Subject: Desktop screw fastening robot

Hello,

We make bench equipment for electronics assembly and sell it through dealers. Their customers still drive screws by hand, and the results vary. We want a desktop screw fastening robot, 1,200 a year, in the middle price range: dealers compare prices, but a machine that stops a line costs us more than the sale.

One operator loads and unloads while the machine keeps driving. It takes loose screws, M3 pan heads first, and sets an M3 x 6 in 4 s or less at 0.15 to 1.5 N m. It must report a missing screw and one standing 1 mm proud. Changing to M2 should take minutes.

Travel is 500 mm across, 300 mm front to back and 100 mm vertically, at 800 mm/s (300 mm/s vertically), with 3 kg at the tool and 5 kg of work per load. Positions must repeat within 0.1 mm.

The first job is a moulded housing, 81.6 x 101.6 mm and 10 mm high, with one corner cut off 16 mm. Two M3 screws 48 mm apart, 11 mm off its middle, hold a bracket in it. We need four housings per load.

The bench place is 850 mm wide and 800 mm deep, plugs included, under a shelf at 800 mm. The hand pendant may lie beside it. The machine may weigh 75 kg. The bench has 230 V and shop air at 6 bar in an 8 mm hose. Rooms are dry; work runs two shifts.

The emergency stop must follow EN ISO 13850, and the tool must not sink when power goes. Dealers' fitters repair machines upright on the bench.

We have CNC milling and turning, sheet metal, welding, finishing and an assembly hall, with regular suppliers for castings, mouldings, profiles, circuit boards, drives and pneumatics.

Regards,
Product management

---

## What a screw every 4 s asks

A load is four housings, so eight screws, or 32 s at the limit. The operator has that time to change a load, if it stands clear of the tool; whether it is enough is to be tested.

The tool presses the bit with up to about 40 N. Lifting 3 kg of tool and an estimated 0.6 kg of slide takes 35 N.

## One bit, two tables

A fixed bridge carries the head sideways (X) and vertically (Z). Two tables (Y1, Y2) run front to back beneath it. One is loaded while the other is worked on.

| Choice | Taken | Alternative | Why it loses |
|---|---|---|---|
| Loading | Two tables | One table | The bit waits through every load change |
| Front-to-back motion | Moving tables, about 9.5 kg loaded | Travelling bridge, about 20 kg with head | The same 42 N gives 2.1 m/s² instead of 4.4 |
| X and Y drive | Belt, 60 mm a turn | Ball screw, 10 mm lead | 800 mm/s needs 4,800 rpm, too fast for a stepper |
| Z drive | Ball screw, 10 mm lead | The same belt drive | 42 N less 35 N of weight leaves 7 N; its brake would need 0.33 N m |
| Screw supply | Rotary feeder, suction pickup | Screws blown through a hose | Each screw size needs its own hose and jaws |

The feeder stands between the tables, with its pickup point on the bit's line. It is 128 mm wide over its side screws. The nests are 200 mm wide on units 316 mm apart. Centred, they would leave only 116 mm, so each sits 12 mm outward and the gap is 140 mm.

The X carriage is 152 mm long. With 500 mm of stroke and 18 mm at each end for buffer and overrun, the columns stand 688 mm apart.

## Belts for distance, a screw for height

X, Y1 and Y2 share one drive: a closed-loop NEMA 23 stepper of 1.2 N m, a 20-tooth pulley and a 15 mm HTD 3M belt. The pulley's radius is 9.55 mm, so the belt pulls 126 N at holding torque. We count on a third of that, 42 N, at 800 rpm.

- **X:** about 7.6 kg with the tool; 42 / 7.6 = 5.5 m/s². It runs on two 15 mm miniature rails, 58 mm apart. With all that weight at the bit, 163 mm ahead, the tilt puts 75 x 163 / 58 / 2 = 105 N on each of four blocks, against a rating of 4.61 kN.
- **Y:** about 9.5 kg loaded; 42 / 9.5 = 4.4 m/s². One 20 mm rail with two blocks carries each table. The farthest screw is 93 mm beside the rail, so 40 N there makes 3.7 N m of roll.
- **Z:** a 0.55 N m motor on a 12 x 10 ball screw gives 311 N at holding torque and 103 N running, against 35 N. Two 608 bearings take the thrust. The weight turns the screw back with 35 x 10 / 2π = 56 N mm; the power-off brake holds 300 N mm.

The beam is 102 mm high. Counting only its top and bottom walls, 100 N at mid-span bends it about 0.004 mm.

## A bit that gives, a nozzle that holds

Driver and nozzle float separately on one 9 mm rail, by 10 and 12 mm. Two springs press the driver down. Their rate is about 0.84 N/mm each, so they give 10 N at rest and 27 N fully pressed, plus the driver's weight.

The tip's mouth is 5.8 mm wide for an M3 pan head. At 0.8 bar of vacuum its 4.2 mm bore holds a screw with about 1.1 N. A loose bronze bush seals the bit and can shift 0.5 mm each way with it.

A vacuum switch reports a missing screw. An inductive sensor with 1 mm range watches the driver's float: its gap is 1.7 mm with a screw home and 0.7 mm with one 1 mm proud.

A cap nut frees the tip. Two screws free the whole nozzle, and the bit then pulls out of its chuck.

## Nests for the housing

Each nest has four pockets with one corner cut off, so a housing goes in only one way round. A hinged frame with magnets keeps the housings down. The tip passes its side bars with 2.25 mm to spare.

## Long parts from eight dies

At 1,200 machines the two base sides alone use about 1,230 m of profile a year, which justifies dies. One side section serves both hands when turned end for end; so does the column section.

| Pieces | Material | Process |
|---|---|---|
| Sides, nose, columns, beam, beam cover, Y channels, saddles, X carriage | Aluminium 6063-T6 | Extruded; seats and holes machined |
| Tables, Z frame, brackets, clamps, belt jaws | Aluminium 6061-T6 | Milled from plate |
| Cross bars, corner posts, jack anchors | Aluminium 6061-T6 | Cut from bar, drilled |
| Nozzle body; tip and cap nut | Aluminium 6061-T6; stainless 303 | Turned |
| Decks, shroud, covers, caps, top frames | Aluminium 5052-H32 | Laser-cut, some folded |
| Tray, rear panel | Galvanised DX51D | Laser-cut |
| Flags, jaw plates, bearing retainer; strike strips | Stainless 304; S235 | Laser-cut |
| Nests | Phenolic laminate | Milled |
| Springs | Spring steel | Coiled |
| Motion board | FR4 | Etched and populated |

Motors, drives, guides, belts, ball screw, screwdriver, feeder, pendant, supplies and air parts are bought.

## Leads, air and the stop circuit

Seven leads and one air tube reach the head through a chain of 45 mm bend radius, side by side. Air passes a filter regulator on the rear panel and a valve to an ejector on the head.

Both contacts of the emergency stop go to a safety relay. It cuts the mains to the drives' and screwdriver's supplies and the brake's feed, and closes again only on Reset.

## Building it, and getting back in

1. Join cross bars, sides, nose and tray upside down; turn the base over.
2. Fit the rear panel and the Y units, then their saddles.
3. Slide beam and left column onto their dowels, then add the right column.
4. Build up the Z unit, floating head and chain; wire the open base.
5. Close the decks; add fixtures and feeder.

For service each deck lifts over the rear panel and draws out backwards.

## Against the brief

- **Loading during work, four housings:** met for room (four pockets a table, and 17 mm sideways between an open top frame and the silencer of the head at the feeder), missed for safety: nothing guards the operator's hands from the moving axes. Before release, head and tables need a guard with interlocked access to each table, which stops that table and keeps the head away from it while the other is worked on; safe loading with it, its cost, and its fit in the bench place and the 10 kg left are still to be shown.
- **4 s a screw:** to be tested. Two X moves of 243 mm, about 270 mm of Z and 12 turns at 1,000 rpm take about 2.6 s, before gripping and settling.
- **Travel:** met, 500 x 300 x 100 mm. The farthest screw uses 499 mm of X.
- **Speed with payload:** to be tested; the forces suffice for the estimated masses.
- **Repeatability 0.1 mm:** to be tested. One encoder count is 60 / 4,000 = 0.015 mm.
- **Torque:** met by the screwdriver's rating, 0.15 to 1.5 N m.
- **Missing or proud screw:** to be tested. The depth sensor has 0.3 mm in hand at its rated range, but only 0.11 mm at the 0.81 mm that such sensors assure, and sag of the tables uses some of it. Its gap must be set on each machine.
- **Change to M2 in minutes:** to be tested, once the M2 tip, bit and feeder track are drawn; the model has only those for M3.
- **Bench place:** met without the guard. Width 749 of 850 mm over the screw heads; depth 683 of 800 mm over gauge and pendant plug, which leaves 117 mm for bends in the cables; tubes below about 715 mm, under the shelf at 800 mm.
- **Mass:** met, 65 of 75 kg without the guard.
- **230 V and 8 mm air hose:** met; the inlet is rated 250 V, the regulator 10 bar against 6, with an 8 mm port.
- **Two shifts:** guides are lightly loaded, X with 105 N a block against 4.61 kN, Y with 3.7 N m / 20 mm = 185 N of roll against 17.8 kN; belts, ball screw, screwdriver and chain leads to be tested.
- **EN ISO 13850:** the circuit is provided; conformity to be tested. Charge left in the motor supply can still feed the drives after the mains are cut; if the axes run on, the relay must cut the 36 V too.
- **Tool stays up:** holding met, 300 against 56 N mm; the drop before the brake closes is to be tested.
- **Upright repair:** partly missed. Board and relay come out from above, but the supplies are screwed from below and the drives reach under a Y channel, so the tray must come off and the 65 kg machine be tipped. Before release, supplies and drives must be made to come out with the machine upright.
- **1,200 a year:** the processes suit it; machining hours are to be worked out. **Price:** not costed; parts and labour must be priced before release.

Three weak spots remain. Nothing senses an open top frame, so the head waits over the feeder between cycles. The lowest 31 mm of Z lies below the nests' tops, and only the control keeps the head clear. Some similar leads fit each other's sockets and rely on labels. Before release, those that would move the wrong table if swapped need plugs keyed differently. The model still lacks these plugs, the M2 tip, bit and feeder track, the interlocked guard, and supplies and drives that come out with the machine upright.

design.py (build123d, millimetres) builds the pieces and their assembly, and ends with product, the parts list, where each made piece names the folder of its shop programs. Its other words: bodies: what moves as one, the first standing still; joins: how the copies of a body hold; joints: a tree, each at 0 in the pose drawn; after: joints that move first; stops: copies that meet at the end of a range; loops: pins that close a linkage; couples: gears, screws, belts and cables; springs: their two ends; cables: drawn only; order: each copy with the way it comes from, and how far; show: about six seconds of the product at work; beside: lies by the product; carries: the load of its use; yearly: how many are made in a year; spec: the ratings, loads, sizes and flows of such a product; drives: what moves each axis; tools: tool points with their payload; unit: two parts of one bought reducer or screw. Part 1 of 5:

FILE: design.py
"""Desktop four-axis screw fastening robot: a bridge with X and Z, two Y tables, a floating suction screwdriver and a feeder."""
import math
from collections import defaultdict, namedtuple
from contextlib import contextmanager

from build123d import *


RIGHT, LEFT, BACK, FRONT, UP, DOWN = (1, 0, 0), (-1, 0, 0), (0, 1, 0), (0, -1, 0), (0, 0, 1), (0, 0, -1)
SIDES = (-1, 1)
ORIGIN = (0, 0, 0)
STANDING = (Align.CENTER, Align.CENTER, Align.MIN)
CUT = Mode.SUBTRACT


def both(half, about=0):
    return about - half, about + half


def grid(xs, ys, zs):
    """Every point with these coordinates; each is one value or several."""
    xs, ys, zs = (v if isinstance(v, (tuple, list)) else (v,) for v in (xs, ys, zs))
    return [(x, y, z) for x in xs for y in ys for z in zs]


def spaced(count, pitch, about=0):
    return [about + (k - (count - 1) / 2) * pitch for k in range(count)]


def facing(point, way, x_dir=None):
    return Plane(origin=point, x_dir=x_dir, z_dir=way).location


def carried(place, points):
    return [tuple((place * Location(p)).position) for p in points]


# ---- Metric screws: ISO 261 pitches, ISO 273 clearances, heads of ISO 4762, 7380 and 10642
PITCH = {3: 0.5, 4: 0.7, 5: 0.8, 6: 1, 8: 1.25}
CLEAR = {3: 3.4, 4: 4.5, 5: 5.5, 6: 6.6, 8: 9}
COUNTERBORE = {3: 6.2, 4: 7.6, 5: 9.2}
CAP_HEAD = {3: 5.5, 4: 7, 5: 8.5, 6: 10, 8: 13}
BUTTON_HEAD, SUNK_HEAD, HEX_HEAD = 1.9, 2.24, 0.7  # times the thread: two diameters and a height
WASHER_T, NUT_H, THIN_NUT_H = 0.5, 3.2, 2.2  # for M4: DIN 6797, ISO 4032 and 4035
PIN_TIGHT, PIN_SLIP = 4.98, 5.05  # reamed holes for ISO 2338 pins of 5 m6
SMALL_TIGHT, SMALL_SLIP = 2.98, 3.03  # and of 3 m6
DOWEL_L, DOWEL_IN, SMALL_DOWEL_L, SMALL_DOWEL_IN, REAM_STOCK = 16, 10, 12, 7, 0.24
BEARINGS = {"685": (5, 11, 5), "688": (8, 16, 5), "608": (8, 22, 7)}
SEAT_PRESS, JOURNAL_PRESS = 0.01, 0.008  # bearing seats N7 and k5
LEAD_IN, LEAD_BUSH_D, RUBBER_PRESS = 0.5, 6.6, 0.3

# ---- Travels
X_STROKE, Y_STROKE, Z_STROKE = 500, 300, 100
Y_AHEAD = 20
OVERRUN = 3  # X and Y run so far past each end of their strokes before they meet a buffer
Z_OVERRUN = 1  # and Z so far
Z_RANGE = (-Z_STROKE, 2 * Z_OVERRUN)  # from buffer to buffer
DRIVER_FLOAT, NOZZLE_FLOAT = 10, 12
LID_SWING = 105

# ---- Base
HALF, DECK, REAR = 344, 168, 535
FOOT_D, FOOT_H, FOOT_SEAT = 38, 20, 6
TRAY_T, PANEL_T, DECK_T, CAP_T = 3, 1.5, 4, 2
SILL = FOOT_H + TRAY_T
SIDE_Y = (20, REAR - PANEL_T)
SIDE_WALL, SIDE_FLANGE, SIDE_EDGE, LEDGE_T = 10, 8, 304, 6
LEDGE = DECK - DECK_T
INSIDE = HALF - SIDE_WALL
SLOT_X, SLOT_W, SLOT_LIP, SLOT_ROOM, SLOT_DEPTH = 324, 6, 3, 11, 8.5  # T-slot 6
NOSE_Y, FACE_Y, NOSE_WALL, NOSE_SLOPE = -50, -32, 3, 33.5
NOSE_HALF = HALF - CAP_T
SLOPE = math.tan(math.radians(NOSE_SLOPE))
SLOPE_OUT = (0, -math.sin(math.radians(NOSE_SLOPE)), math.cos(math.radians(NOSE_SLOPE)))
SLOPE_IN = tuple(-v for v in SLOPE_OUT)
NOSE_SKIN = [(SIDE_Y[0], DECK), (0, DECK), (NOSE_Y, DECK + NOSE_Y * SLOPE), (NOSE_Y, 112), (-33, 108), (-33, 105), (-35, 102), (-35, 86), (FACE_Y, 83), (FACE_Y, FOOT_H)]
BUTTON_Y, BUTTON_D, LAMP_D, PANEL_Z = -24, 19, 16, 52
BUTTON_Z = DECK + BUTTON_Y * SLOPE
START_AT, PLAIN_AT, STOP_AT = (grid(x, BUTTON_Y, BUTTON_Z) for x in ((-131, 118), (170, 275), 223))
SOCKET_AT, RESET_AT, LAMP_AT, ROCKER_AT = grid((-226, 90, 148, 221), FACE_Y, PANEL_Z)
ROCKER_CUT, SOCKET_CUT, SOCKET_POSTS = (28.5, 22), (19.6, 11.4), 25
ROCKER_EASE = 0.2  # its cut-out is so much longer in a panel over 1.5 thick
ROCKER_RELIEF_R, ROCKER_RELIEF_IN = 2.5, 1.75  # its body has sharp corners, so the mill runs out into each, under the rim
BAR_Y, BAR_W, BAR_H = (91.5, 391.5), 40, 20
POST_W, POST_Z = 20, (SILL + SIDE_FLANGE, 154)
POST_X, POST_Y, POST_MID = INSIDE - POST_W / 2, SIDE_Y[0] + POST_W / 2, sum(POST_Z) / 2
POST_SIDE_Z, POST_NOSE_Z = both(32, POST_MID), (38, 149)
NOSE_CAP_SCREWS = [(17, 156), (17, 32), (-32, 94)]
DECK_MID, DECK_GAP = sum(SIDE_Y) / 2, 0.3
DECK_OUTER_X, DECK_SCREW_Y = 287, spaced(3, 239, DECK_MID)
TRAY_SIDE_X, TRAY_SIDE_Y, TRAY_NOSE_X = 306, spaced(3, 137, DECK_MID), spaced(3, 200)
FOOT_X, FOOT_Y = 316, (62, 495)
REAR_SCREW_X, REAR_SCREW_Z = HALF - SIDE_WALL / 2, (34, 112, 158)

# ---- Profile rails, to the catalogue
Rail = namedtuple("Rail", "width height waist pitch hole head sink top gap block_w block_l steel_l along across thread deep")
RAIL_20 = Rail(20, 17.5, 15, 60, 6, 9.5, 8.5, 30, 4.6, 44, 77.5, 50.5, 36, 32, 5, 6)
RAIL_15 = Rail(15, 10, 12.6, 40, 3.5, 6, 4.5, 16, 4, 32, 42.1, 26.7, 20, 25, 3, 4)
RAIL_9 = Rail(9, 6.5, 7.4, 20, 3.5, 6, 3.5, 10, 2, 20, 39.9, 29.9, 16, 15, 3, 3)
X_RAIL_L, Y_RAIL_L, Z_RAIL_L, FLOAT_RAIL_L = 640, 480, 200, 115


def rail_holes(rail, length, about=0):
    return spaced(int((length - 12) // rail.pitch) + 1, rail.pitch, about)


def block_holes(rail, centres):
    return [v for c in centres for v in both(rail.along / 2, c)]


# ---- Belt drive of X, Y1 and Y2: from the motor's axis in the belt's middle plane, x toward the idler, z toward the carriage
BELT_PITCH, BELT_W, PULLEY_TEETH = 3, 15, 20  # HTD 3M
BELT_BACK, BELT_LAND, BELT_TOOTH = 0.8, 0.38, 1.15
PULLEY_R = PULLEY_TEETH * BELT_PITCH / (2 * math.pi)
PULLEY_W, PULLEY_FACE, PULLEY_FLANGE, HUB_D, HUB_L = 19, 16.5, 24, 16, 7.5
IDLER_SPACER = PULLEY_W - 2 * BEARINGS["685"][2]
X_BELT, Y_BELT, X_JAW, Y_JAW = 1263, 915, 51, 351  # stock lengths
X_CENTRES, Y_CENTRES = ((belt - PULLEY_TEETH * BELT_PITCH) / 2 for belt in (X_BELT, Y_BELT))
WEB_T, TO_WEB, TO_CARRIAGE = 6, 13, 14
MOTOR_W, MOTOR_L, MOTOR_HOLES, MOTOR_PILOT, MOTOR_FLANGE, ENCODER_W, ENCODER_L = 57, 56, 47.14, 38.1, 5, 52, 20  # NEMA 23
FORK_X, FORK_W, FORK_GAP, FORK_THROAT = (-7, 20), 12, 20, 14
FORK_TIGHT = 4.96  # reamed for an ISO 2338 pin of 5 h8, which is tight in the fork and slides through the bearings' standing inner rings
ANCHOR_X, ANCHOR_W, ANCHOR_Y, ANCHOR_SINK = (27, 39), 25, both(7), 7
JAW_L, JAW_FOOT, JAW_HEEL, JAW_BACK, JAW_PLATE_T = 40, -8, 8.5, -3, 2
JAW_GROOVE, JAW_SQUEEZE = 1.8, 0.15  # the grooves wedge teeth that are 2 wide at the root, and the plate presses the belt's back
JAW_SEAT = PULLEY_R + BELT_BACK - JAW_SQUEEZE
JAW_GROOVES, JAW_GROOVE_DEPTH, JAW_GROOVE_END = spaced(13, BELT_PITCH), BELT_TOOTH + 0.05, 8.3
JAW_SCREWS = grid(both(15), 3, TO_CARRIAGE)
JAW_PLATE_SCREWS = grid(spaced(3, 9), JAW_SEAT, JAW_HEEL + 2)
MOTOR_SCREWS = grid(both(MOTOR_HOLES / 2), both(MOTOR_HOLES / 2), -TO_WEB - WEB_T)
ANCHOR_SCREWS = grid(sum(ANCHOR_X) / 2, ANCHOR_Y, -TO_WEB)
GLAND_Z, GLAND_L = 5, 3  # the keyed M8 socket of an encoder or brake
BUFFER, SMALL_BUFFER, BUFFER_STUD = 15, 10, 6
PAD_W, PAD_T, PAD_L = 16, 7, 10  # the rib with which a carriage meets a buffer's whole face
SWITCH_L, SWITCH_HOLES, SWITCH_BASE, SWITCH_W, SWITCH_BEAM = 25, 19, 3, 13.4, 9
FLAG_T, FLAG_W, FLAG_REACH, FLAG_HOLES, FLAG_BACK = 1, 6, 9.5, 9, 6
HOME_GAP = BUFFER + OVERRUN + 1  # X and Y trip their switches so far from the end block; the slots lie along the travel, so the flags run through

# ---- Y units: x from the unit's middle
Y_UNIT_X = 158
END_T = 12
CHANNEL_Y = (SIDE_Y[0], REAR - END_T)
CHANNEL_MID = sum(CHANNEL_Y) / 2
CHANNEL_HALF, CHANNEL_FLOOR, CHANNEL_TOP, CHANNEL_LEDGE_X = 62, 150, 179, 69
CHANNEL_UNDER = CHANNEL_FLOOR - WEB_T
CHANNEL_SCREW_X, Y_RAIL_X, Y_BUFFER_Z = (-36, 27), -8, 187
Y_DRIVE = facing((27, 492.5, CHANNEL_FLOOR + TO_WEB), UP, FRONT)
Y_SWITCH, VANE_T, VANE_ROOT = (-39, CHANNEL_Y[1] - HOME_GAP), 2, 5
END_SCREW_X, END_SCREW_Z = both(48), 175
STRIP_HALF, STRIP_TOP, STRIP_T, STRIP_LIP, STRIP_SCREW_X = CHANNEL_HALF, 199, 2, 10, both(46)
BEND_R = 2
TABLE_Y = CHANNEL_MID - Y_STROKE / 2 + Y_AHEAD
SADDLE_L = CHANNEL_Y[1] - CHANNEL_Y[0] - Y_STROKE - 2 * (BUFFER + OVERRUN)
SADDLE_Z, SADDLE_T, SADDLE_X = CHANNEL_FLOOR + RAIL_20.top, 7, (64, 74)
Y_BLOCKS = both(40)
TABLE_Z, TABLE_W, TABLE_L, TABLE_T, TABLE_SINK = 209, 154, 250, 15, 9
TABLE_SCREW_X, TABLE_SCREW_Y = both(sum(SADDLE_X) / 2), both(27.5)  # the saddle's face: four M5 on 138 x 55 and two pins of 5

# ---- Fixtures: x and y from the nest's middle
NEST_OUT, NEST_W, NEST_L, NEST_T = 12, 200, 270, 15
NEST_Z = TABLE_Z + TABLE_T
NEST_TOP = NEST_Z + NEST_T
POCKET_X, POCKET_Y, POCKET_W, POCKET_L, POCKET_DEPTH, RELIEF_DEPTH = both(49), both(63), 82, 102, 8, 3
POCKET_R, POCKET_KEY, POCKET_LEAD_IN = 10, 16, 1.5  # one corner is cut off, so the work goes in only one way round
NEST_SCREW_X, NEST_SCREW_Y, NEST_PIN_Y = both(58), both(85), both(100)
LID_W, LID_Y, LID_T, STRIKE_T, STRIKE_L = 134, (-150, 116), 4, 2, 18  # the frame's front stands 15 past nest and strike strip, for a finger
LID_Z = NEST_TOP + STRIKE_T
WINDOW_X, WINDOW_Y, WINDOW_W, WINDOW_L = both(31), both(58), 39, 92
MAGNET_Y, MAGNET_D, MAGNET_H, STRIKE_SCREW_X = -127, 10, 3, both(30)
MAGNET_Z = LID_Z + 1.5  # over this air gap about 13 N lift the frame
MAGNETS = [*grid(spaced(3, 58), MAGNET_Y, MAGNET_Z), (0, 0, MAGNET_Z)]
HINGE_X, HINGE_Y, HINGE_W, LEAF_T, LEAF_NECK, LEAF_TAIL = both(55), 122, 24, 3, 14, 5
HINGE_Z, HINGE_BASE, KNUCKLE_D, HINGE_PIN_D = LID_Z + LID_T, 2.5, 6, 2.5
HINGE_FOOT, HINGE_LEAF = (8, 8.5), (7, -11.5)  # its screws, from the pin's middle

# ---- Bridge
BEAM_Z, BEAM_HALF, BEAM_Y, BEAM_WALL = 494, 51, (413, 532), 4
WEB_Y, SEAT_Y, X_RAIL_Z = 439, 428, both(29, BEAM_Z)
PORT_Y, PORT_Z, BEAM_PIN_Y, BEAM_PIN_Z = (452, 520), both(40, BEAM_Z), 435, both(30, BEAM_Z)
COLUMN_X, COLUMN_Y, COLUMN_Z, COLUMN_WALL, COLUMN_CAP_T = (HALF, 371), (412, 532), (FOOT_H, 544), 6, 2
COLUMN_BOLT_Y, COLUMN_BOLT_Z, COLUMN_PIN_Z = (432, 520), (50, 136), 92
COLUMN_CAP_SCREWS = [(347.5, 416), (347.5, 528), (367, 472)]
DUCT_Y, DUCT_Z, DUCT_W, DUCT_H = 493, 92, 34, 44  # cable ways through the left column
UPPER_DUCT_Z, UPPER_DUCT_H = BEAM_Z + 11, 66
X_MOTOR_X = -306
X_DRIVE = facing((X_MOTOR_X, WEB_Y - TO_WEB, BEAM_Z), FRONT, RIGHT)
HATCH_SCREWS = grid(both(34, X_MOTOR_X), BEAM_Y[1], both(22, BEAM_Z))
COVER_Y, COVER_WALL, COVER_FLAT, COVER_HALF, COVER_EDGE = 392, 2.5, 25, 40, 399
COVER_SCREW_X, COVER_SCREW_Z = 365, both(16)
BLOCK_HALF, BLOCK_SCREW_X, BLOCK_SCREW_Z, BLOCK_SINK, END_CAP_Y, END_CAP_Z = 19.5, 358, both(6), 6.5, 408, both(8)
X_SWITCH_X, X_SWITCH_Y, X_FLAG_Z, X_LEAD_X, X_LEAD_Z = sum(COLUMN_X) / 2, 405, BEAM_Z + BLOCK_HALF + SWITCH_BEAM, -339, BEAM_Z + 11

# ---- Head: x from its middle
HEAD_X = -256
X_RAIL_MID = HEAD_X + X_STROKE / 2
X_BLOCKS = both(39)
PLATE_T, CARRIAGE_SINK = 7, 2
CARRIAGE_Y = SEAT_Y - RAIL_15.top - PLATE_T
CARRIAGE_X = (BUFFER + OVERRUN - HALF - HEAD_X, HALF - BUFFER - OVERRUN - HEAD_X - X_STROKE)
CARRIAGE_ARM_X, CARRIAGE_PIN_X, CARRIAGE_ARM_Z = both(17), 9.5, both(44.5, BEAM_Z)
SHROUD_HALF, SHROUD_Y, SHROUD_Z, SHROUD_T = 51, 315, (345, 660), 1.5
SHROUD_SCREW_Z, EJECTOR_SCREW_Z, GAUGE_SCREW_Z = (351, 470, 651), (368, 424), (612, 634)
SERVICE_HOLES, SERVICE_D = [(339, 531.5), (355, 420)], 25  # in the shroud's left wall: a key for the coupling, grease for screw and rail
BACK_Y, BACK_HALF = (379, 389), SHROUD_HALF - SHROUD_T
BACK_MID = sum(BACK_Y) / 2
BACK_DUCT, BACK_DUCT_CUT = (-25, 634), (34, 22)
Z_FOOT_Z, Z_FOOT_SCREW_X = (333, 341), both(38)
BEARING_FLOAT, COLLAR_D = 1, 10  # the ball screw's lower bearing is pressed up to a collar, and its outer ring slides in an H7 seat
APRON_Y, APRON_W, APRON_Z, APRON_SPARE = (317, 325), 115, (301, 344.5), ((44, 52), 306)
SCREW_Y, SCREW_D, SCREW_LEAD, NUT_D, NUT_PCD, NUT_FLANGE = 339, 12, 10, 24, 32, 10  # ball screw 12 x 10
NUT_HOLE = NUT_PCD / 2 * math.cos(math.radians(45))
Z_RAIL_MID, Z_BLOCKS = 443, (469, 512)
SLIDE_Y, SLIDE_Z, SLIDE_HALF = BACK_Y[0] - RAIL_15.top - PLATE_T, (449, 530), 37
ARM_X, ARM_W = both(27), 8
ARM_ROOM = 3.5  # the shroud's slots run on so far past each buffer, so that the arms never strike their ends
ARM_Z = both(10, Z_FOOT_Z[1] + SMALL_BUFFER - Z_RANGE[0] + 10)
ARM_MID = sum(ARM_Z) / 2
ARM_PIN_Z = ARM_MID + 1
ARM_SCREW_Z, BRACKET_SCREW_X, BRACKET_PIN_X, BRACKET_Y, BRACKET_SINK = both(5, ARM_PIN_Z), both(19), both(31), 321, 11
BEARING_Z = (ARM_Z[1] + Z_RANGE[1] + BUFFER, 506)
MOTOR_PLATE_Z = (SLIDE_Z[1] + Z_RANGE[1] + BUFFER + 2, 559)
LEG_X, LEG_Y = both(43.5), 347
Z_BUFFER, Z_SWITCH_X, RETAINER_X, RETAINER_Y, RETAINER_T = (-29, 347), 28, 15, 8, 2
Z_SWITCH_Y, Z_LEAD_Y = SLIDE_Y + PLATE_T + FLAG_T / 2, 344
Z_MOTOR_W, Z_MOTOR_L, Z_MOTOR_HOLES, Z_MOTOR_PILOT, BRAKE_L, Z_ENCODER_L = 42, 48, 31, 22, 30, 18  # NEMA 17
COUPLING_Z, COUPLING_L, COUPLING_SCREW_Z = 519, 25, (4.5, 20.5)
TOP_T, TOP_SCREW_X, TOP_REAR, TOP_NECK, TOP_WING, TOP_FLANGE_Y, TOP_FLANGE_H = 3, both(38), 516, 24, 70, 449, 20
TOP_FLANGE_X, TOP_ROOT, TOP_DUCT, TOP_DUCT_D = 28, TOP_FLANGE_Y + 2 * TOP_T, (8, 420), 20
MANIFOLD_AT, MANIFOLD_SCREW_Y, MANIFOLD_H = (-9, 331, SHROUD_Z[1] + TOP_T), both(11), 10

# ---- Floating screwdriver
BIT_Y = 265
TOOL_Y, TOOL_Z, TOOL_STEM, TOOL_HALF = (304, 312), (350, 472), 16, 33
FLOAT_MID, DRIVER_BLOCK, NOZZLE_BLOCK = 408.5, 430, 375
FLOAT_Y, FLOAT_T = TOOL_Y[0] - RAIL_9.top, 5.5
GUIDE_X, GUIDE_Y, GUIDE_D, GUIDE_L = both(20.5), 289, 5, 55
CLAMP_Z, CLAMP_HALF, CLAMP_FRONT, CLAMP_GAP, CLAMP_SCREW_X, CLAMP_SINK = (404, 417), 30, 241, 1, both(23.5), 8
LUG_Z, LUG_X, LUG_Y = both(10, CLAMP_Z[1] + GUIDE_L - 10), 14, 284
SHELF_Z = both(5, CLAMP_Z[0] - GUIDE_L + 5)
# The depth sensor looks at the flat head of a steel screw that is set and locked: 1.7 away with a screw home, 0.7 if it stands 1 proud
DEPTH_AT, DEPTH_Z, DEPTH_L, DEPTH_PITCH, DEPTH_GAP = (21, 299), LUG_Z[0] - 5, 30, 0.5, DRIVER_FLOAT + 0.2  # M4 x 0.5
NECK_D, GRIP_D = 33, 44
WAIST_D, WAIST_PLAY = 30, 0.1  # the clamp lies between two shoulders of the screwdriver, which set its height and take its thrust
TIE_Z, TIE_TURN, TIE_REACH, TIE_LOOP = (537, 484), (-26, 0), 28, 8
SPRING_D = 7.5
Spring = namedtuple("Spring", "wire coils free fitted")
DRIVER_SPRING, NOZZLE_SPRING = Spring(0.8, 16, 41, LUG_Z[0] - CLAMP_Z[1]), Spring(0.6, 18, 55, CLAMP_Z[0] - SHELF_Z[1])
NOZZLE_D, NOZZLE_L, NOZZLE_FLAT, NOZZLE_PORT, NOZZLE_SCREW_Y = 30, 20, 14, -13, both(11.5)  # from the shelf's underside
SPIGOT_D, SPIGOT_L, SPIGOT_SEAT, SPIGOT_PLAY, AIRWAY_D = 16, 8, 8.5, 0.04, 5.2
BUSH_D, BUSH_L, BUSH_ROOM_D, BUSH_Z = 7, 8, 8, 0.2  # a gap seal: the bush floats 0.5 each way with the bit, and the vacuum draws it onto its seat
NOSE_THREAD, NOSE_PITCH, NOSE_L, RELIEF_D, RELIEF_L = 12, 1, 7, 10.4, 2  # M12 x 1
TIP_D, TIP_L, TIP_FLANGE, TIP_FLANGE_T, TIP_BORE, TIP_MOUTH, TIP_MOUTH_L = 7.5, 14, 10, 1.5, 4.2, 5.8, 2.5  # for M3 pan heads
CAP_NUT_D, CAP_NUT_L, CAP_NUT_FLOOR, CAP_NUT_BORE, CAP_NUT_RELIEF = 16, 7.5, 1.5, 7.6, 12.4
BIT_D, TIP_Z = 4, SHELF_Z[0] - NOZZLE_L - NOSE_L - TIP_L

# ---- Cable chain
LINK_PITCH, LINK_H, LINK_W, LINK_BEND = 25, 20, 60, 30
CHAIN_R = 45  # its tightest bend, a little under the loop's, so that the upper run stays level beneath the head top
LINK_STOP = 2 * math.degrees(math.asin(LINK_PITCH / 2 / CHAIN_R))
CHAIN_X, CHAIN_Y, CHAIN_LYING = 58, 486, 11
CHAIN_MOVING = 17  # with X on its right buffer one link still lies straight before the end bracket, which sits behind the head top's flange
CHAIN_SPARE = 38  # so much further could the head go to the left before the chain ends
CHAIN_Z = BEAM_Z + BEAM_HALF + LINK_H / 2 + 0.3
CHAIN_START = CHAIN_X - CHAIN_LYING * LINK_PITCH
CHAIN_TOP = CHAIN_Z + LINK_PITCH / math.tan(math.radians(LINK_BEND / 2))
CHAIN_END = CHAIN_X - (CHAIN_MOVING + 1 - 180 // LINK_BEND) * LINK_PITCH + CHAIN_SPARE
CHAIN_SCREW, CHAIN_SCREW_Y, CHAIN_DUCT_X = 20, both(15), -258
CHAIN_DUCT_CUT = (24, 52)
CHAIN_FOOT_SCREWS = grid(-CHAIN_SCREW, CHAIN_SCREW_Y, 3 - LINK_H / 2)

# ---- Feeder and pendant
FEEDER_W, FEEDER_L, FEEDER_H, FEEDER_STEP, FEEDER_DECK, FEEDER_FEET = 126, 202, 147, 78, 69, 10
FEEDER_AT = (0, BIT_Y - 11, DECK + FEEDER_FEET)
FEEDER_FOOT_X, FEEDER_FOOT_Y, FEEDER_FOOT_D = both(48), (16, 186), 14
FEEDER_SEAT_D, FEEDER_CLEAR_D = FEEDER_FOOT_D + 0.2, 15.5  # holes for its feet: locating, and clear to ISO 273 medium
RISER_W, RISER_L, RISER_SCREW_X, RISER_SCREW_Y = 160, 220, both(72), both(98)
RISER_Y = FEEDER_AT[1] + FEEDER_L / 2
GROMMET_AT, GROMMET_D = (-45, 490), 14
PENDANT_AT, PENDANT_TURN, PENDANT_L, PENDANT_GRIP, PENDANT_HEAD, PENDANT_H, PENDANT_TILT = (-369, -160, 0), 13, 206, 88, 102, 23, 6

# ---- Electrics and air; board, relay and terminals lie under the middle deck, the drives' terminals and the valve under the left one
Box3 = namedtuple("Box3", "length width height holes_x holes_y thread terminals")
MOTOR_SUPPLY = Box3(215, 115, 30, both(75), both(25), 4, 9)
LOGIC_SUPPLY = Box3(129, 97, 30, both(52.5), both(38.5), 3, 7)
DRIVER_SUPPLY = Box3(130, 70, 45, both(50), 0, 4, 5)
FEEDER_SUPPLY = Box3(78, 51, 28, both(27.5), 0, 3, 5)
SUPPLY_AT = {MOTOR_SUPPLY: (173, 320), LOGIC_SUPPLY: (130, 200), DRIVER_SUPPLY: (130, 103), FEEDER_SUPPLY: (105, 418)}
DRIVE, RELAY, STRIP = Box3(118, 75, 34, both(56), 0, 3, 12), Box3(112, 45, 76, both(52), 0, 3, 8), Box3(110, 24, 16, both(51), 0, 3, 12)
SHUNT, VALVE = Box3(68, 34, 36, both(30), 0, 3, 2), Box3(40, 82, 30, both(15), 0, 3, 0)
DRIVE_AT = {axis: (-226, y) for axis, y in zip(("x", "y1", "y2", "z"), spaced(4, -90, 255))}
EARED_AT = {DRIVE: list(DRIVE_AT.values()), RELAY: [(-26, 438)], STRIP: [(-26, 484), (-26, 356)], SHUNT: [(-42, 318)], VALVE: [(-256, 480)]}
TRUNK_W, TRUNK_H, TRUNK_WALL, TRUNK_SLOT, TRUNK_PITCH = 25, 40, 1.5, 6, 10  # slotted trunking, for the mains cores alone
TRUNK_L, SHORT_TRUNK_L, TRUNK_END = 380, 160, 40
SUPPLY_TRUNK, SWITCH_TRUNK, REAR_TRUNK = (48, 265, SILL), (256, sum(BAR_Y) / 2, CHANNEL_UNDER - BAR_H), (150, 490, SILL)
SUPPLY_THREAD_L, SUPPLY_SCREW_L, SUPPLY_TIP_ROOM = {3: 2, 4: 4}, {3: 5, 4: 6}, 1  # by thread: a screw that enters a supply past its thread can touch live parts
EAR_T, TERMINAL_PITCH, TERMINAL_Z, VALVE_H, VALVE_PORTS = 3, 9.5, 16, 27, (-14, -30)
BOARD_AT, BOARD_L, BOARD_W, BOARD_T, BOARD_X, BOARD_Y = Location((-24, 205, 0), (0, 0, 90)), 180, 110, 1.6, spaced(3, 85), both(50)
STANDOFF_H, STANDOFF_STUD = 8, 4
BOARD_PLUGS = {  # keyed sockets round the board's rim
    **{f"{axis} drive": (-82, y) for axis, y in zip(("z", "y2", "y1", "x"), spaced(4, 21))},
    **{name: (x, 48) for name, x in zip(("x home", "y1 home", "y2 home", "z home", "vacuum"), spaced(5, 14, -42))},
    **{name: (x, 48) for name, x in zip(("depth", "feeder", "brake", "valve", "fan"), spaced(5, 14, 42))},
    **{name: (x, -48) for name, x in zip(("pendant", "left start", "right start"), spaced(3, 22, -42))},
    **{name: (x, -48) for name, x in zip(("lamp", "pause", "origin"), spaced(3, 14, 42))},
    **{name: (82, y) for name, y in zip(("screwdriver", "relay", "supply"), spaced(3, 26))},
}
TRAY_EARTH, PANEL_EARTH = facing((256, 462, SILL), UP, RIGHT), facing((298, SIDE_Y[1], 56), FRONT, RIGHT)
NOSE_EARTH, SIDE_EARTH_Y, TAG_T, TAG_L = facing((270, SIDE_Y[0], 36), BACK, RIGHT), 350, 1, 10
FAN_AT, FAN_W, FAN_T, FAN_HOLES = (20, SIDE_Y[1], 92), 80, 25, 71.5
INLET_AT, INLET_CUT, INLET_HOLES = (SWITCH_TRUNK[0], REAR, 104), (27.5, 32), 40  # IEC 60320 C14 with fuse
AIR_AT, AIR_D = (-256, REAR, 100), 14
REGULATOR_AT, REGULATOR_OUT, REGULATOR_W = (-190, REAR, AIR_AT[2]), 36, 40  # outside, with knob, gauge, bowl and drain in reach
REGULATOR_SCREWS = grid(both(14), EAR_T, 26)


# ======== Features ========
def block(xs, ys, zs, mode=Mode.ADD):
    with Locations(tuple(sum(span) / 2 for span in (xs, ys, zs))):
        Box(*(abs(span[1] - span[0]) for span in (xs, ys, zs)), mode=mode)


def bosses(points, way, d, length, mode=Mode.ADD):
    with Locations(*(facing(p, way) for p in points)):
        Cylinder(d / 2, length, align=STANDING, mode=mode)


def holes(points, way, d, depth):
    bosses(points, way, d, depth, CUT)


def mouths(points, way, outer, inner):
    with Locations(*(facing(p, way) for p in points)):
        Cone(outer / 2, inner / 2, (outer - inner) / 2, align=STANDING, mode=CUT)


def seats(points, way, d, depth):
    """Fitting bores with a lead-in."""
    holes(points, way, d, depth)
    mouths(points, way, d + 2 * LEAD_IN, d - 2 * LEAD_IN)


def tapped(points, way, thread, depth):
    """Blind threads, drilled three pitches deeper."""
    holes(points, way, round(thread - PITCH[thread], 1), depth + 3 * PITCH[thread])
    holes(points, way, thread, depth)


def pin_holes(points, way, d, depth):
    """Blind reamed holes, drilled 1 deeper; a dowel is pressed in to the step."""
    holes(points, way, round(d - REAM_STOCK, 1), depth + 1)
    seats(points, way, d, depth)


def counterbored(points, way, thread, depth, sink):
    holes(points, way, CLEAR[thread], depth)
    holes(points, way, COUNTERBORE[thread], sink)


def countersunk(points, way, thread, depth):
    holes(points, way, CLEAR[thread], depth)
    mouths(points, way, SUNK_HEAD * thread, thread)


def outline(points, radius=0):
    with BuildSketch(mode=Mode.PRIVATE) as shape:
        with BuildLine():
            Polyline(*points, close=True)
        make_face()
        if radius:
            fillet(shape.vertices(), radius)
    return shape.sketch


def symmetric(points, radius=0):
    """An outline from its right half."""
    return outline([*points, *((-u, v) for u, v in reversed(points))], radius)


def pads(us, vs, width, height, radius=0):
    """Rectangles with round corners about these middles."""
    with BuildSketch(mode=Mode.PRIVATE) as shape:
        with Locations(*grid(us, vs, 0)):
            RectangleRounded(width, height, radius) if radius else Rectangle(width, height)
    return shape.sketch


def prism(sketch, axis, span, mode=Mode.ADD):
    """Extrudes along x a sketch in (y, z), along y one in (x, z), along z one in (x, y)."""
    start, end = sorted(span)
    plane, way = {"x": (Plane.YZ.offset(start), RIGHT), "y": (Plane.XZ.offset(-start), BACK), "z": (Plane.XY.offset(start), UP)}[axis]
    extrude(plane.location * sketch, amount=end - start, dir=way, mode=mode)


def turned(profile, mode=Mode.ADD):
    """Revolves (radius, z) about z."""
    revolve((Plane.XZ.location * outline(profile)).faces(), Axis.Z, mode=mode)


def hexagon(flats):
    with BuildSketch(mode=Mode.PRIVATE) as shape:
        RegularPolygon(flats / 2, 6, major_radius=False)
    return shape.sketch


def octagon(width, corner):
    half = width / 2
    return symmetric([(half - corner, -half), (half, corner - half), (half, half - corner), (half - corner, half)])


def other_hand(piece):
    with BuildPart() as part:
        add(piece.mirror(Plane.YZ))
    return part.part


# ======== Base ========
def side_section():
    slot = [(SLOT_W / 2, DECK), (SLOT_W / 2, DECK - SLOT_LIP), (SLOT_ROOM / 2, DECK - SLOT_LIP), (SLOT_ROOM / 2, DECK - SLOT_DEPTH)]
    return outline([(HALF, SILL), (HALF, DECK), *((SLOT_X + u, z) for u, z in slot), *((SLOT_X - u, z) for u, z in reversed(slot)), (SIDE_EDGE, DECK), (SIDE_EDGE, LEDGE),
                    (280, LEDGE), (280, LEDGE - LEDGE_T), (312, LEDGE - LEDGE_T), (312, POST_Z[1] + 0.5), (INSIDE, POST_Z[1] + 0.5),
                    (INSIDE, SILL + SIDE_FLANGE), (298, SILL + SIDE_FLANGE), (298, SILL)])


def make_right_side():
    with BuildPart() as side:
        prism(side_section(), "y", SIDE_Y)
        countersunk(grid(HALF, [y for bar in BAR_Y for y in both(BAR_W / 4, bar)], CHANNEL_UNDER - BAR_H / 2), LEFT, 6, SIDE_WALL)
        countersunk(grid(HALF, POST_Y, POST_SIDE_Z), LEFT, 6, SIDE_WALL)
        holes(grid(HALF, COLUMN_BOLT_Y, COLUMN_BOLT_Z), LEFT, 8, SIDE_WALL)
        seats(grid(HALF, COLUMN_BOLT_Y, COLUMN_PIN_Z), LEFT, PIN_TIGHT, SIDE_WALL)
        holes(grid(DECK_OUTER_X, DECK_SCREW_Y, LEDGE), DOWN, 4, LEDGE_T)
        holes(grid(TRAY_SIDE_X, [*TRAY_SIDE_Y, SIDE_EARTH_Y], SILL), UP, 4, SIDE_FLANGE)
        holes(grid(FOOT_X, FOOT_Y, SILL), UP, 6, SIDE_FLANGE)
        tapped(grid(REAR_SCREW_X, SIDE_Y[1], REAR_SCREW_Z), FRONT, 4, 10)
    return side.part


def make_left_side():
    plain = other_hand(make_right_side())
    with BuildPart() as side:
        add(plain)
        prism(pads(DUCT_Y, DUCT_Z, DUCT_W, DUCT_H, 6), "x", (-HALF, -INSIDE), CUT)
    return side.part


def make_cross_bar():
    with BuildPart() as bar:
        block(both(INSIDE), both(BAR_W / 2), (-BAR_H, 0))
        for s in SIDES:
            tapped(grid(s * INSIDE, both(BAR_W / 4), -BAR_H / 2), (-s, 0, 0), 6, 12)
            tapped(grid([s * Y_UNIT_X + x for x in CHANNEL_SCREW_X], 0, 0), DOWN, 5, 12)
        tapped([(SWITCH_TRUNK[0], 0, -BAR_H)], UP, 3, 8)
    return bar.part


def make_corner_post():
    with BuildPart() as post:
        block(both(POST_W / 2), both(POST_W / 2), POST_Z)
        holes(grid(POST_W / 2, 0, POST_SIDE_Z), LEFT, 6, POST_W)
        holes(grid(0, POST_W / 2, POST_NOSE_Z), FRONT, CLEAR[5], POST_W)
    return post.part


def nose_section():
    rear, lip, tip = SIDE_Y[0], FACE_Y + NOSE_WALL, NOSE_Y + NOSE_WALL
    drop = NOSE_WALL / math.cos(math.radians(NOSE_SLOPE))
    return outline([*NOSE_SKIN, (lip, FOOT_H), (lip, SILL), (rear, SILL), (rear, 44), (rear - 6, 44), (rear - 6, SILL + 5), (lip, SILL + 5), (lip, 110), (tip, 114.5),
                    (tip, DECK + tip * SLOPE - drop), ((drop - NOSE_WALL) / SLOPE, DECK - NOSE_WALL), (rear - 6, DECK - NOSE_WALL), (rear - 6, 140), (rear, 140)])


def rocker_cut_out():
    w, h = ROCKER_CUT[0] + ROCKER_EASE, ROCKER_CUT[1]
    with BuildSketch(mode=Mode.PRIVATE) as shape:
        with Locations((ROCKER_AT[0], PANEL_Z)):
            Rectangle(w, h)
            with GridLocations(w - 2 * ROCKER_RELIEF_IN, h - 2 * ROCKER_RELIEF_IN, 2, 2):
                Circle(ROCKER_RELIEF_R)
    return shape.sketch


def make_nose():
    wall = (FACE_Y, FACE_Y + NOSE_WALL)
    with BuildPart() as nose:
        prism(nose_section(), "x", both(NOSE_HALF))
        holes(START_AT + PLAIN_AT, SLOPE_IN, BUTTON_D + 0.2, NOSE_WALL + 1)
        holes(STOP_AT, SLOPE_IN, LAMP_D + 0.2, NOSE_WALL + 1)
        holes([RESET_AT], BACK, BUTTON_D + 0.2, NOSE_WALL)
        holes([LAMP_AT], BACK, LAMP_D + 0.2, NOSE_WALL)
        prism(rocker_cut_out(), "y", wall, CUT)
        prism(pads(SOCKET_AT[0], PANEL_Z, *SOCKET_CUT, 2.5), "y", wall, CUT)
        holes(grid(both(SOCKET_POSTS / 2, SOCKET_AT[0]), FACE_Y, PANEL_Z), BACK, 3, NOSE_WALL)
        holes(grid(both(POST_X), SIDE_Y[0], POST_NOSE_Z), FRONT, 5, 6)
        holes([NOSE_EARTH.position], FRONT, 4, 6)
        holes(grid(TRAY_NOSE_X, 0, SILL), UP, 4, 5)
        for s in SIDES:
            tapped([(s * NOSE_HALF, y, z) for y, z in NOSE_CAP_SCREWS], (-s, 0, 0), 3, 7)
    return nose.part


def make_nose_cap():
    with BuildPart() as cap:
        prism(outline([*NOSE_SKIN, (SIDE_Y[0], FOOT_H)]), "x", both(CAP_T / 2))
        holes([(CAP_T / 2, y, z) for y, z in NOSE_CAP_SCREWS], LEFT, CLEAR[3], CAP_T)
    return cap.part


def unit_holes(unit, at, z):
    return [(at[0] + x, at[1] + y, z) for x, y, _ in grid(unit.holes_x, unit.holes_y, 0)]


def board_holes(z):
    return carried(BOARD_AT, grid(BOARD_X, BOARD_Y, z))


def trunk_screws(length):
    return grid(both(length / 2 - TRUNK_END), 0, TRUNK_WALL)


TRAY_TRUNKS = [("Trunking", TRUNK_L, facing(SUPPLY_TRUNK, UP, BACK)), ("Short trunking", SHORT_TRUNK_L, Pos(REAR_TRUNK))]
TRAY_SCREWS = grid(both(TRAY_SIDE_X), TRAY_SIDE_Y, FOOT_H) + grid(TRAY_NOSE_X, 0, FOOT_H)


def make_tray():
    front = FACE_Y + NOSE_WALL + 0.5
    with BuildPart() as tray:
        prism(pads(0, (front + SIDE_Y[1]) / 2, 2 * NOSE_HALF - 1, SIDE_Y[1] - front, 2), "z", (FOOT_H, SILL))
        holes(TRAY_SCREWS, UP, CLEAR[4], TRAY_T)
        holes(grid(both(FOOT_X), FOOT_Y, FOOT_H), UP, CLEAR[6], TRAY_T)
        for unit, at in SUPPLY_AT.items():
            holes(unit_holes(unit, at, FOOT_H), UP, CLEAR[unit.thread], TRAY_T)
        holes([p for unit, places in EARED_AT.items() for at in places for p in unit_holes(unit, at, FOOT_H)] + board_holes(FOOT_H), UP, 3, TRAY_T)
        holes([p for _, length, place in TRAY_TRUNKS for p in carried(place, trunk_screws(length))], DOWN, 3, TRUNK_WALL + TRAY_T)
        holes([TRAY_EARTH.position], DOWN, CLEAR[4], TRAY_T)
        prism(pads(spaced(20, 12, -150), 45, 4, 36, 1.9), "z", (FOOT_H, SILL), CUT)  # air intake
    return tray.part


FAN_SCREWS = grid(both(FAN_HOLES / 2, FAN_AT[0]), REAR, both(FAN_HOLES / 2, FAN_AT[2]))
INLET_SCREWS = grid(both(INLET_HOLES / 2, INLET_AT[0]), REAR, INLET_AT[2])


def make_rear_panel():
    sheet = (SIDE_Y[1], REAR)
    with BuildPart() as panel:
        prism(pads(0, (FOOT_H + DECK) / 2, 2 * HALF, DECK - FOOT_H - 0.4, 2), "y", sheet)
        holes(grid(both(REAR_SCREW_X), REAR, REAR_SCREW_Z) + FAN_SCREWS, FRONT, CLEAR[4], PANEL_T)
        for x in spaced(9, 8):  # the fan's grille
            prism(pads(FAN_AT[0] + x, FAN_AT[2], 5, 2 * round(math.sqrt(37 ** 2 - x ** 2)), 2.4), "y", sheet, CUT)
        prism(pads(INLET_AT[0], INLET_AT[2], *INLET_CUT, 2), "y", sheet, CUT)
        holes(INLET_SCREWS, FRONT, CLEAR[3], PANEL_T)
        holes([PANEL_EARTH.position], BACK, CLEAR[4], PANEL_T)
        holes([AIR_AT], FRONT, AIR_D + 0.4, PANEL_T)
        holes(carried(Pos(REGULATOR_AT), REGULATOR_SCREWS), FRONT, CLEAR[4], EAR_T + PANEL_T)
    return panel.part


def make_outer_deck():
    with BuildPart() as deck:
        block((Y_UNIT_X + CHANNEL_HALF + DECK_GAP, SIDE_EDGE - DECK_GAP), both(SIDE_Y[1] - DECK_MID - DECK_GAP), (-DECK_T, 0))
        countersunk(grid(DECK_OUTER_X, [y - DECK_MID for y in DECK_SCREW_Y], 0), DOWN, 4, DECK_T)
        countersunk(grid(Y_UNIT_X + CHANNEL_LEDGE_X, [y - DECK_MID for y in DECK_SCREW_Y], 0), DOWN, 4, DECK_T)
    return deck.part


def make_middle_deck():
    with BuildPart() as deck:
        block(both(Y_UNIT_X - CHANNEL_HALF - DECK_GAP), (SIDE_Y[0] + DECK_GAP, SIDE_Y[1] - DECK_GAP), (-DECK_T, 0))
        countersunk(grid(both(Y_UNIT_X - CHANNEL_LEDGE_X), DECK_SCREW_Y, 0), DOWN, 4, DECK_T)
        holes(grid(RISER_SCREW_X, [RISER_Y + y for y in RISER_SCREW_Y], 0), DOWN, 4, DECK_T)
        holes([(*GROMMET_AT, 0)], DOWN, GROMMET_D, DECK_T)
    return deck.part


def make_feeder_plate():
    """A hole and a slot for the front feet keep the pickup point on the bit's line; the rear feet stand clear."""
    (left, right), (front, rear) = FEEDER_FOOT_X, (y - FEEDER_L / 2 for y in FEEDER_FOOT_Y)
    with BuildPart() as plate:
        prism(pads(0, 0, RISER_W, RISER_L, 3), "z", (0, DECK_T))
        holes(grid(RISER_SCREW_X, RISER_SCREW_Y, 0), UP, CLEAR[4], DECK_T)
        holes([(left, front, 0)], UP, FEEDER_SEAT_D, DECK_T)
        with BuildSketch():
            with Locations((right, front)):
                SlotOverall(FEEDER_CLEAR_D, FEEDER_SEAT_D)
        extrude(amount=DECK_T, mode=CUT)
        holes(grid(FEEDER_FOOT_X, rear, 0), UP, FEEDER_CLEAR_D, DECK_T)
    return plate.part


# ======== Belt drive ========
def make_idler_fork():
    with BuildPart() as fork:
        block(FORK_X, both(FORK_W / 2), both(TO_WEB))
        prism(pads(0, 0, 2 * FORK_THROAT, FORK_GAP, 2.5), "y", both(FORK_W / 2), CUT)
        seats([(0, 0, TO_WEB)], DOWN, FORK_TIGHT, 2 * TO_WEB)
        holes([(FORK_X[1], 0, 0)], LEFT, 4, FORK_X[1] - FORK_THROAT + 1)
    return fork.part


def make_jack_anchor():
    with BuildPart() as anchor:
        block(ANCHOR_X, both(ANCHOR_W / 2), both(TO_WEB))
        holes([(ANCHOR_X[1], 0, 0)], LEFT, CLEAR[4], ANCHOR_X[1] - ANCHOR_X[0])
        counterbored([(x, y, TO_WEB) for x, y, _ in ANCHOR_SCREWS], DOWN, 4, 2 * TO_WEB, ANCHOR_SINK)
    return anchor.part


def make_belt_jaw():
    land = PULLEY_R - BELT_LAND
    with BuildPart() as jaw:
        block(both(JAW_L / 2), (JAW_BACK, land), (JAW_FOOT, TO_CARRIAGE))
        block(both(JAW_L / 2), (land, JAW_SEAT), (JAW_HEEL, TO_CARRIAGE))
        with BuildSketch(Plane.XZ.offset(-land)):  # grooves for the belt's teeth
            with Locations(*grid(JAW_GROOVES, JAW_GROOVE_END, 0)):
                RectangleRounded(JAW_GROOVE, 22, 0.75, align=(Align.CENTER, Align.MAX))
        extrude(amount=JAW_GROOVE_DEPTH, mode=CUT)
        tapped(JAW_SCREWS, DOWN, 4, 11.5)
        holes(JAW_PLATE_SCREWS, FRONT, 3, JAW_SEAT - JAW_BACK)
    return jaw.part


def make_jaw_plate():
    with BuildPart() as plate:
        prism(pads(0, (JAW_FOOT + TO_CARRIAGE) / 2, JAW_L, TO_CARRIAGE - JAW_FOOT - 0.2, 1), "y", (JAW_SEAT, JAW_SEAT + JAW_PLATE_T))
        holes(JAW_PLATE_SCREWS, BACK, CLEAR[3], JAW_PLATE_T)
    return plate.part


def make_flag(reach=FLAG_REACH):
    with BuildPart() as flag:
        prism(symmetric([(9, -11), (9, -0.5), (FLAG_W / 2, -0.5), (FLAG_W / 2, reach)], 1), "z", (0, FLAG_T))
        holes(grid(both(FLAG_HOLES / 2), -FLAG_BACK, 0), UP, CLEAR[3], FLAG_T)
    return flag.part


def make_x_flag():
    return make_flag(HOME_GAP + X_SWITCH_X - HALF)


# ======== Y units and fixtures ========
def channel_section():
    half = [(CHANNEL_HALF, CHANNEL_UNDER), (CHANNEL_HALF, LEDGE - LEDGE_T), (74, LEDGE - LEDGE_T), (74, LEDGE), (CHANNEL_HALF, LEDGE), (CHANNEL_HALF, CHANNEL_TOP),
            (44, CHANNEL_TOP), (44, CHANNEL_TOP - 8), (CHANNEL_HALF - 4, CHANNEL_TOP - 8), (CHANNEL_HALF - 4, CHANNEL_FLOOR)]
    edge = Y_RAIL_X - RAIL_20.width / 2
    shoulder = [(edge, CHANNEL_FLOOR), (edge, CHANNEL_FLOOR + 3), (edge - 4, CHANNEL_FLOOR + 3), (edge - 4, CHANNEL_FLOOR)]
    return outline([*half, *shoulder, *((-x, z) for x, z in reversed(half))])


def make_y_channel():
    with BuildPart() as channel:
        prism(channel_section(), "y", CHANNEL_Y)
        holes(grid(Y_RAIL_X, rail_holes(RAIL_20, Y_RAIL_L, CHANNEL_MID), CHANNEL_FLOOR), DOWN, 5, WEB_T)
        holes(grid(CHANNEL_SCREW_X, BAR_Y, CHANNEL_FLOOR), DOWN, CLEAR[5], WEB_T)
        holes(carried(Y_DRIVE, [(0, 0, -TO_WEB)]), DOWN, MOTOR_PILOT + 0.1, WEB_T)
        holes(carried(Y_DRIVE, MOTOR_SCREWS), UP, 4, WEB_T)
        holes(carried(Y_DRIVE * Pos(Y_CENTRES, 0, 0), ANCHOR_SCREWS), DOWN, 4, WEB_T)
        holes([(*Y_SWITCH, CHANNEL_FLOOR)], DOWN, LEAD_BUSH_D, WEB_T)
        holes(grid(Y_SWITCH[0], both(SWITCH_HOLES / 2, Y_SWITCH[1]), CHANNEL_FLOOR), DOWN, 3, WEB_T)
        holes(grid(both(CHANNEL_LEDGE_X), DECK_SCREW_Y, LEDGE), DOWN, 4, LEDGE_T)
        for y, way in zip(CHANNEL_Y, (BACK, FRONT)):
            tapped(grid(END_SCREW_X, y, END_SCREW_Z), way, 4, 10)
    return channel.part


def make_y_end_block():
    inner, top, step = STRIP_HALF - STRIP_T - 0.3, STRIP_TOP - STRIP_T, STRIP_TOP - STRIP_LIP - 0.5
    with BuildPart() as end:
        prism(symmetric([(STRIP_HALF, DECK), (STRIP_HALF, step - 7), (inner, step), (inner, top - 2), (inner - 2, top)]), "y", (0, END_T))
        countersunk(grid(END_SCREW_X, END_T, END_SCREW_Z), FRONT, 4, END_T)
        tapped([(0, 0, Y_BUFFER_Z)], BACK, 4, BUFFER_STUD + 1)
        tapped(grid(STRIP_SCREW_X, END_T / 2, top), DOWN, 3, 7.5)
    return end.part


def folded_u(half, depth, thickness):
    """Section of a sheet folded to a U: its back on v = 0, its legs reaching to v = depth."""
    with BuildSketch(mode=Mode.PRIVATE) as shape:
        with Locations((0, depth)):
            RectangleRounded(2 * half, 2 * abs(depth), BEND_R + thickness)
            RectangleRounded(2 * (half - thickness), 2 * (abs(depth) - thickness), BEND_R, mode=CUT)
        with Locations((0, 2 * depth)):
            Rectangle(3 * half, 2 * abs(depth), mode=CUT)
    return shape.sketch


STRIP_L = CHANNEL_Y[1] - CHANNEL_Y[0] + 2 * END_T
STRIP_SCREW_Y = both((STRIP_L - END_T) / 2)


def make_y_cover():
    with BuildPart() as cover:
        prism(folded_u(STRIP_HALF, -STRIP_LIP, STRIP_T), "y", both(STRIP_L / 2))
        holes(grid(STRIP_SCREW_X, STRIP_SCREW_Y, 0), DOWN, CLEAR[3], STRIP_T)
    return cover.part

def saddle_section():
    inner, outer = SADDLE_X
    top, rib, x = SADDLE_Z + SADDLE_T, CHANNEL_FLOOR + TO_WEB + TO_CARRIAGE, Y_DRIVE.position.X
    tip = CHANNEL_FLOOR + SWITCH_BEAM - FLAG_W / 2
    flank = [(VANE_ROOT / 2, SADDLE_Z), (VANE_T / 2, tip + 8), (VANE_T / 2, tip)]
    vane = [*((Y_SWITCH[0] - u, z) for u, z in flank), *((Y_SWITCH[0] + u, z) for u, z in reversed(flank))]  # the home switch's flag
    pad = [(PAD_W, top), (PAD_W, top + PAD_T), (-PAD_W / 2, top + PAD_T), (-PAD_W / 2, top)]
    return outline([(-outer, SADDLE_Z), *vane, (x - 5, SADDLE_Z), (x - 5, rib), (x + 10, rib), (x + 10, SADDLE_Z), (outer, SADDLE_Z), (outer, TABLE_Z), (inner, TABLE_Z),
                    (inner, top), *pad, (-inner, top), (-inner, TABLE_Z), (-outer, TABLE_Z)])


SADDLE_BLOCK_SCREWS = grid(both(RAIL_20.across / 2, Y_RAIL_X), block_holes(RAIL_20, Y_BLOCKS), SADDLE_Z + SADDLE_T)
SADDLE_JAW_SCREWS = [(x, y - TABLE_Y, SADDLE_Z + SADDLE_T) for x, y, _ in carried(Y_DRIVE * Pos(Y_JAW, 0, 0), JAW_SCREWS)]


def make_saddle():
    with BuildPart() as saddle:
        prism(saddle_section(), "y", both(SADDLE_L / 2))
        holes(SADDLE_BLOCK_SCREWS, DOWN, CLEAR[5], SADDLE_T)
        holes(SADDLE_BLOCK_SCREWS, UP, COUNTERBORE[5], PAD_T)
        holes(SADDLE_JAW_SCREWS, DOWN, CLEAR[4], 2 * SADDLE_T)
        tapped(grid(TABLE_SCREW_X, TABLE_SCREW_Y, TABLE_Z), DOWN, 5, 12)
        holes(grid(TABLE_SCREW_X, 0, TABLE_Z), DOWN, PIN_TIGHT, TABLE_Z - SADDLE_Z)
    return saddle.part


def make_table():
    with BuildPart() as table:
        prism(pads(0, 0, TABLE_W, TABLE_L, 2), "z", (0, TABLE_T))
        counterbored(grid(TABLE_SCREW_X, TABLE_SCREW_Y, TABLE_T), DOWN, 5, TABLE_T, TABLE_SINK)
        holes(grid(TABLE_SCREW_X, 0, 0), UP, PIN_SLIP, TABLE_T)
        holes(grid(NEST_OUT, NEST_PIN_Y, 0), UP, PIN_TIGHT, TABLE_T)
        holes([*grid([NEST_OUT + x for x in NEST_SCREW_X], NEST_SCREW_Y, 0), (NEST_OUT, 0, 0)], UP, 4, TABLE_T)
    return table.part


def hinge_screws(offset, z):
    return grid([x for middle in HINGE_X for x in both(offset[0], middle)], HINGE_Y + offset[1], z)


def pocket_outline(inset, radius):
    """So far inside a pocket's wall."""
    x, y, key = POCKET_W / 2 - inset, POCKET_L / 2 - inset, POCKET_KEY - inset * (2 - math.sqrt(2))
    return outline([(-x, -y), (x, -y), (x, y - key), (x - key, y), (-x, y)], radius)


def nest_pockets():
    pocket = pocket_outline(0, POCKET_R)
    with BuildSketch(mode=Mode.PRIVATE) as shape:
        with Locations(*grid(POCKET_X, POCKET_Y, 0)):
            add(pocket)
    return shape.sketch


def nest_notches():
    """Room for a finger beside each pocket."""
    return pads(both(NEST_W / 2), [y - 26 for y in POCKET_Y], 40, 26, 9)


def make_nest():
    floor = NEST_T - POCKET_DEPTH
    with BuildPart() as nest:
        prism(pads(0, 0, NEST_W, NEST_L, 2), "z", (0, NEST_T))
        prism(nest_pockets(), "z", (floor, NEST_T), CUT)
        chamfer([edge for rim in nest.faces().sort_by(Axis.Z)[-1].inner_wires() for edge in rim.edges()], POCKET_LEAD_IN)
        prism(nest_notches(), "z", (floor, NEST_T), CUT)
        prism(pads(both(33), POCKET_Y, 30, 64, 7), "z", (floor - RELIEF_DEPTH, floor), CUT)  # room for the work's bosses
        countersunk([*grid(NEST_SCREW_X, NEST_SCREW_Y, floor), (0, 0, NEST_T)], DOWN, 4, NEST_T)
        holes(grid(0, NEST_PIN_Y, 0), UP, PIN_SLIP, NEST_T)
        tapped(grid(STRIKE_SCREW_X, MAGNET_Y, NEST_T), DOWN, 3, 9)
        holes(hinge_screws(HINGE_FOOT, 0), UP, CLEAR[3], NEST_T)
    return nest.part


def make_top_frame():
    with BuildPart() as frame:
        with BuildSketch() as plan:
            with Locations((0, sum(LID_Y) / 2)):
                Rectangle(LID_W, LID_Y[1] - LID_Y[0])
            fillet(plan.vertices().group_by(Axis.Y)[-1], 2)
            fillet(plan.vertices().group_by(Axis.Y)[0], 12)
        extrude(amount=LID_T)
        prism(pads(WINDOW_X, WINDOW_Y, WINDOW_W, WINDOW_L, 9), "z", (0, LID_T), CUT)
        holes([(x, y, 0) for x, y, _ in MAGNETS], UP, MAGNET_D + 0.1, LID_T)
        holes(hinge_screws(HINGE_LEAF, 0), UP, 3, LID_T)
    return frame.part


def make_strike_strip():
    with BuildPart() as strip:
        prism(pads(0, (STRIKE_L - NEST_L) / 2, LID_W, STRIKE_L, 2), "z", (0, STRIKE_T))
        countersunk(grid(STRIKE_SCREW_X, MAGNET_Y, STRIKE_T), DOWN, 3, STRIKE_T)
    return strip.part


# ======== Bridge ========
def column_section():
    (x0, x1), (y0, y1) = COLUMN_X, COLUMN_Y
    wall, middle = x0 + COLUMN_WALL, sum(COLUMN_Y) / 2
    with BuildSketch(mode=Mode.PRIVATE) as shape:
        with Locations(((x0 + x1) / 2, middle)):
            Rectangle(x1 - x0, y1 - y0)
        fillet(shape.vertices().group_by(Axis.X)[-1], 1.5)
        for end, s in ((y0, 1), (y1, -1)):
            add(outline([(wall, end + 4.5 * s), (x1 - 9, end + 4.5 * s), (x1 - 9, end + 8 * s), (x1 - 4, end + 8 * s), (x1 - 4, middle - 5 * s), (x1 - 9, middle - 5 * s),
                         (x1 - 12, middle - 2 * s), (wall, middle - 2 * s)], 1), mode=CUT)
        with Locations(*grid((x0, x1), both(30, middle), 0)):  # flutes
            Rectangle(1.6, 2.5, mode=CUT)
    return shape.sketch


COLUMN_BOLTS = grid(HALF, COLUMN_BOLT_Y, COLUMN_BOLT_Z) + grid(HALF, PORT_Y, PORT_Z)


def plain_column():
    with BuildPart() as column:
        prism(column_section(), "z", COLUMN_Z)
        holes(COLUMN_BOLTS, RIGHT, CLEAR[8], COLUMN_WALL)
        holes([(COLUMN_X[1], y, z) for _, y, z in COLUMN_BOLTS], LEFT, 14, 10)  # the bolts go in through the outer wall
        seats(grid(HALF, COLUMN_BOLT_Y, COLUMN_PIN_Z) + grid(HALF, BEAM_PIN_Y, BEAM_PIN_Z), RIGHT, PIN_SLIP, COLUMN_WALL)
        holes(grid(BLOCK_SCREW_X, COLUMN_Y[0], [BEAM_Z + z for z in BLOCK_SCREW_Z]), BACK, 4, 4.5)
        tapped([(x, y, COLUMN_Z[1]) for x, y in COLUMN_CAP_SCREWS], DOWN, 3, 7.5)
    return column.part


def make_right_column():
    plain = plain_column()
    with BuildPart() as column:
        add(plain)
        holes([(COLUMN_X[1], X_DRIVE.position.Y, BEAM_Z)], LEFT, CLEAR[4], COLUMN_X[1] - HALF)  # a key's way to the belt's jack screw
    return column.part


def make_left_column():
    plain = other_hand(plain_column())
    with BuildPart() as column:
        add(plain)
        for z, height in ((DUCT_Z, DUCT_H), (UPPER_DUCT_Z, UPPER_DUCT_H)):
            prism(pads(DUCT_Y, z, DUCT_W, height, 6), "x", (-HALF - COLUMN_WALL, -HALF), CUT)
    return column.part


def make_column_cap():
    with BuildPart() as cap:
        prism(pads(sum(COLUMN_X) / 2, 0, COLUMN_X[1] - COLUMN_X[0] - 0.2, COLUMN_Y[1] - COLUMN_Y[0], 1.5), "z", (0, COLUMN_CAP_T))
        holes([(x, y - sum(COLUMN_Y) / 2, 0) for x, y in COLUMN_CAP_SCREWS], UP, CLEAR[3], COLUMN_CAP_T)
    return cap.part


def beam_section():
    (front, rear), inner, web = BEAM_Y, BEAM_HALF - BEAM_WALL, WEB_Y + WEB_T
    edge = X_RAIL_Z[1] - BEAM_Z - RAIL_15.width / 2
    skin = [(rear, BEAM_HALF), (front, BEAM_HALF), (front, inner - 1), (WEB_Y, inner - 1), (WEB_Y, 36), (SEAT_Y, 36), (SEAT_Y, edge), (SEAT_Y - 2, edge), (SEAT_Y - 2, edge - 2), (WEB_Y, edge - 2)]
    chamber = [(rear - BEAM_WALL, 33), (PORT_Y[1] - 7, 33), (PORT_Y[1] - 7, inner), (PORT_Y[0] + 7, inner), (PORT_Y[0] + 7, 33), (web, 33)]
    with BuildSketch(mode=Mode.PRIVATE) as shape:
        for half, mode in ((skin, Mode.ADD), (chamber, CUT)):
            add(outline([*((y, BEAM_Z + z) for y, z in half), *((y, BEAM_Z - z) for y, z in reversed(half))]), mode=mode)
        with Locations(*grid(both(LINK_W / 2 + 2.5, CHAIN_Y), BEAM_Z + BEAM_HALF, 0)):  # ribs that guide the chain
            Rectangle(3, 4)
        with Locations(*grid(PORT_Y, PORT_Z, 0)):  # screw ports
            Circle(6.8 / 2, mode=CUT)
    return shape.sketch
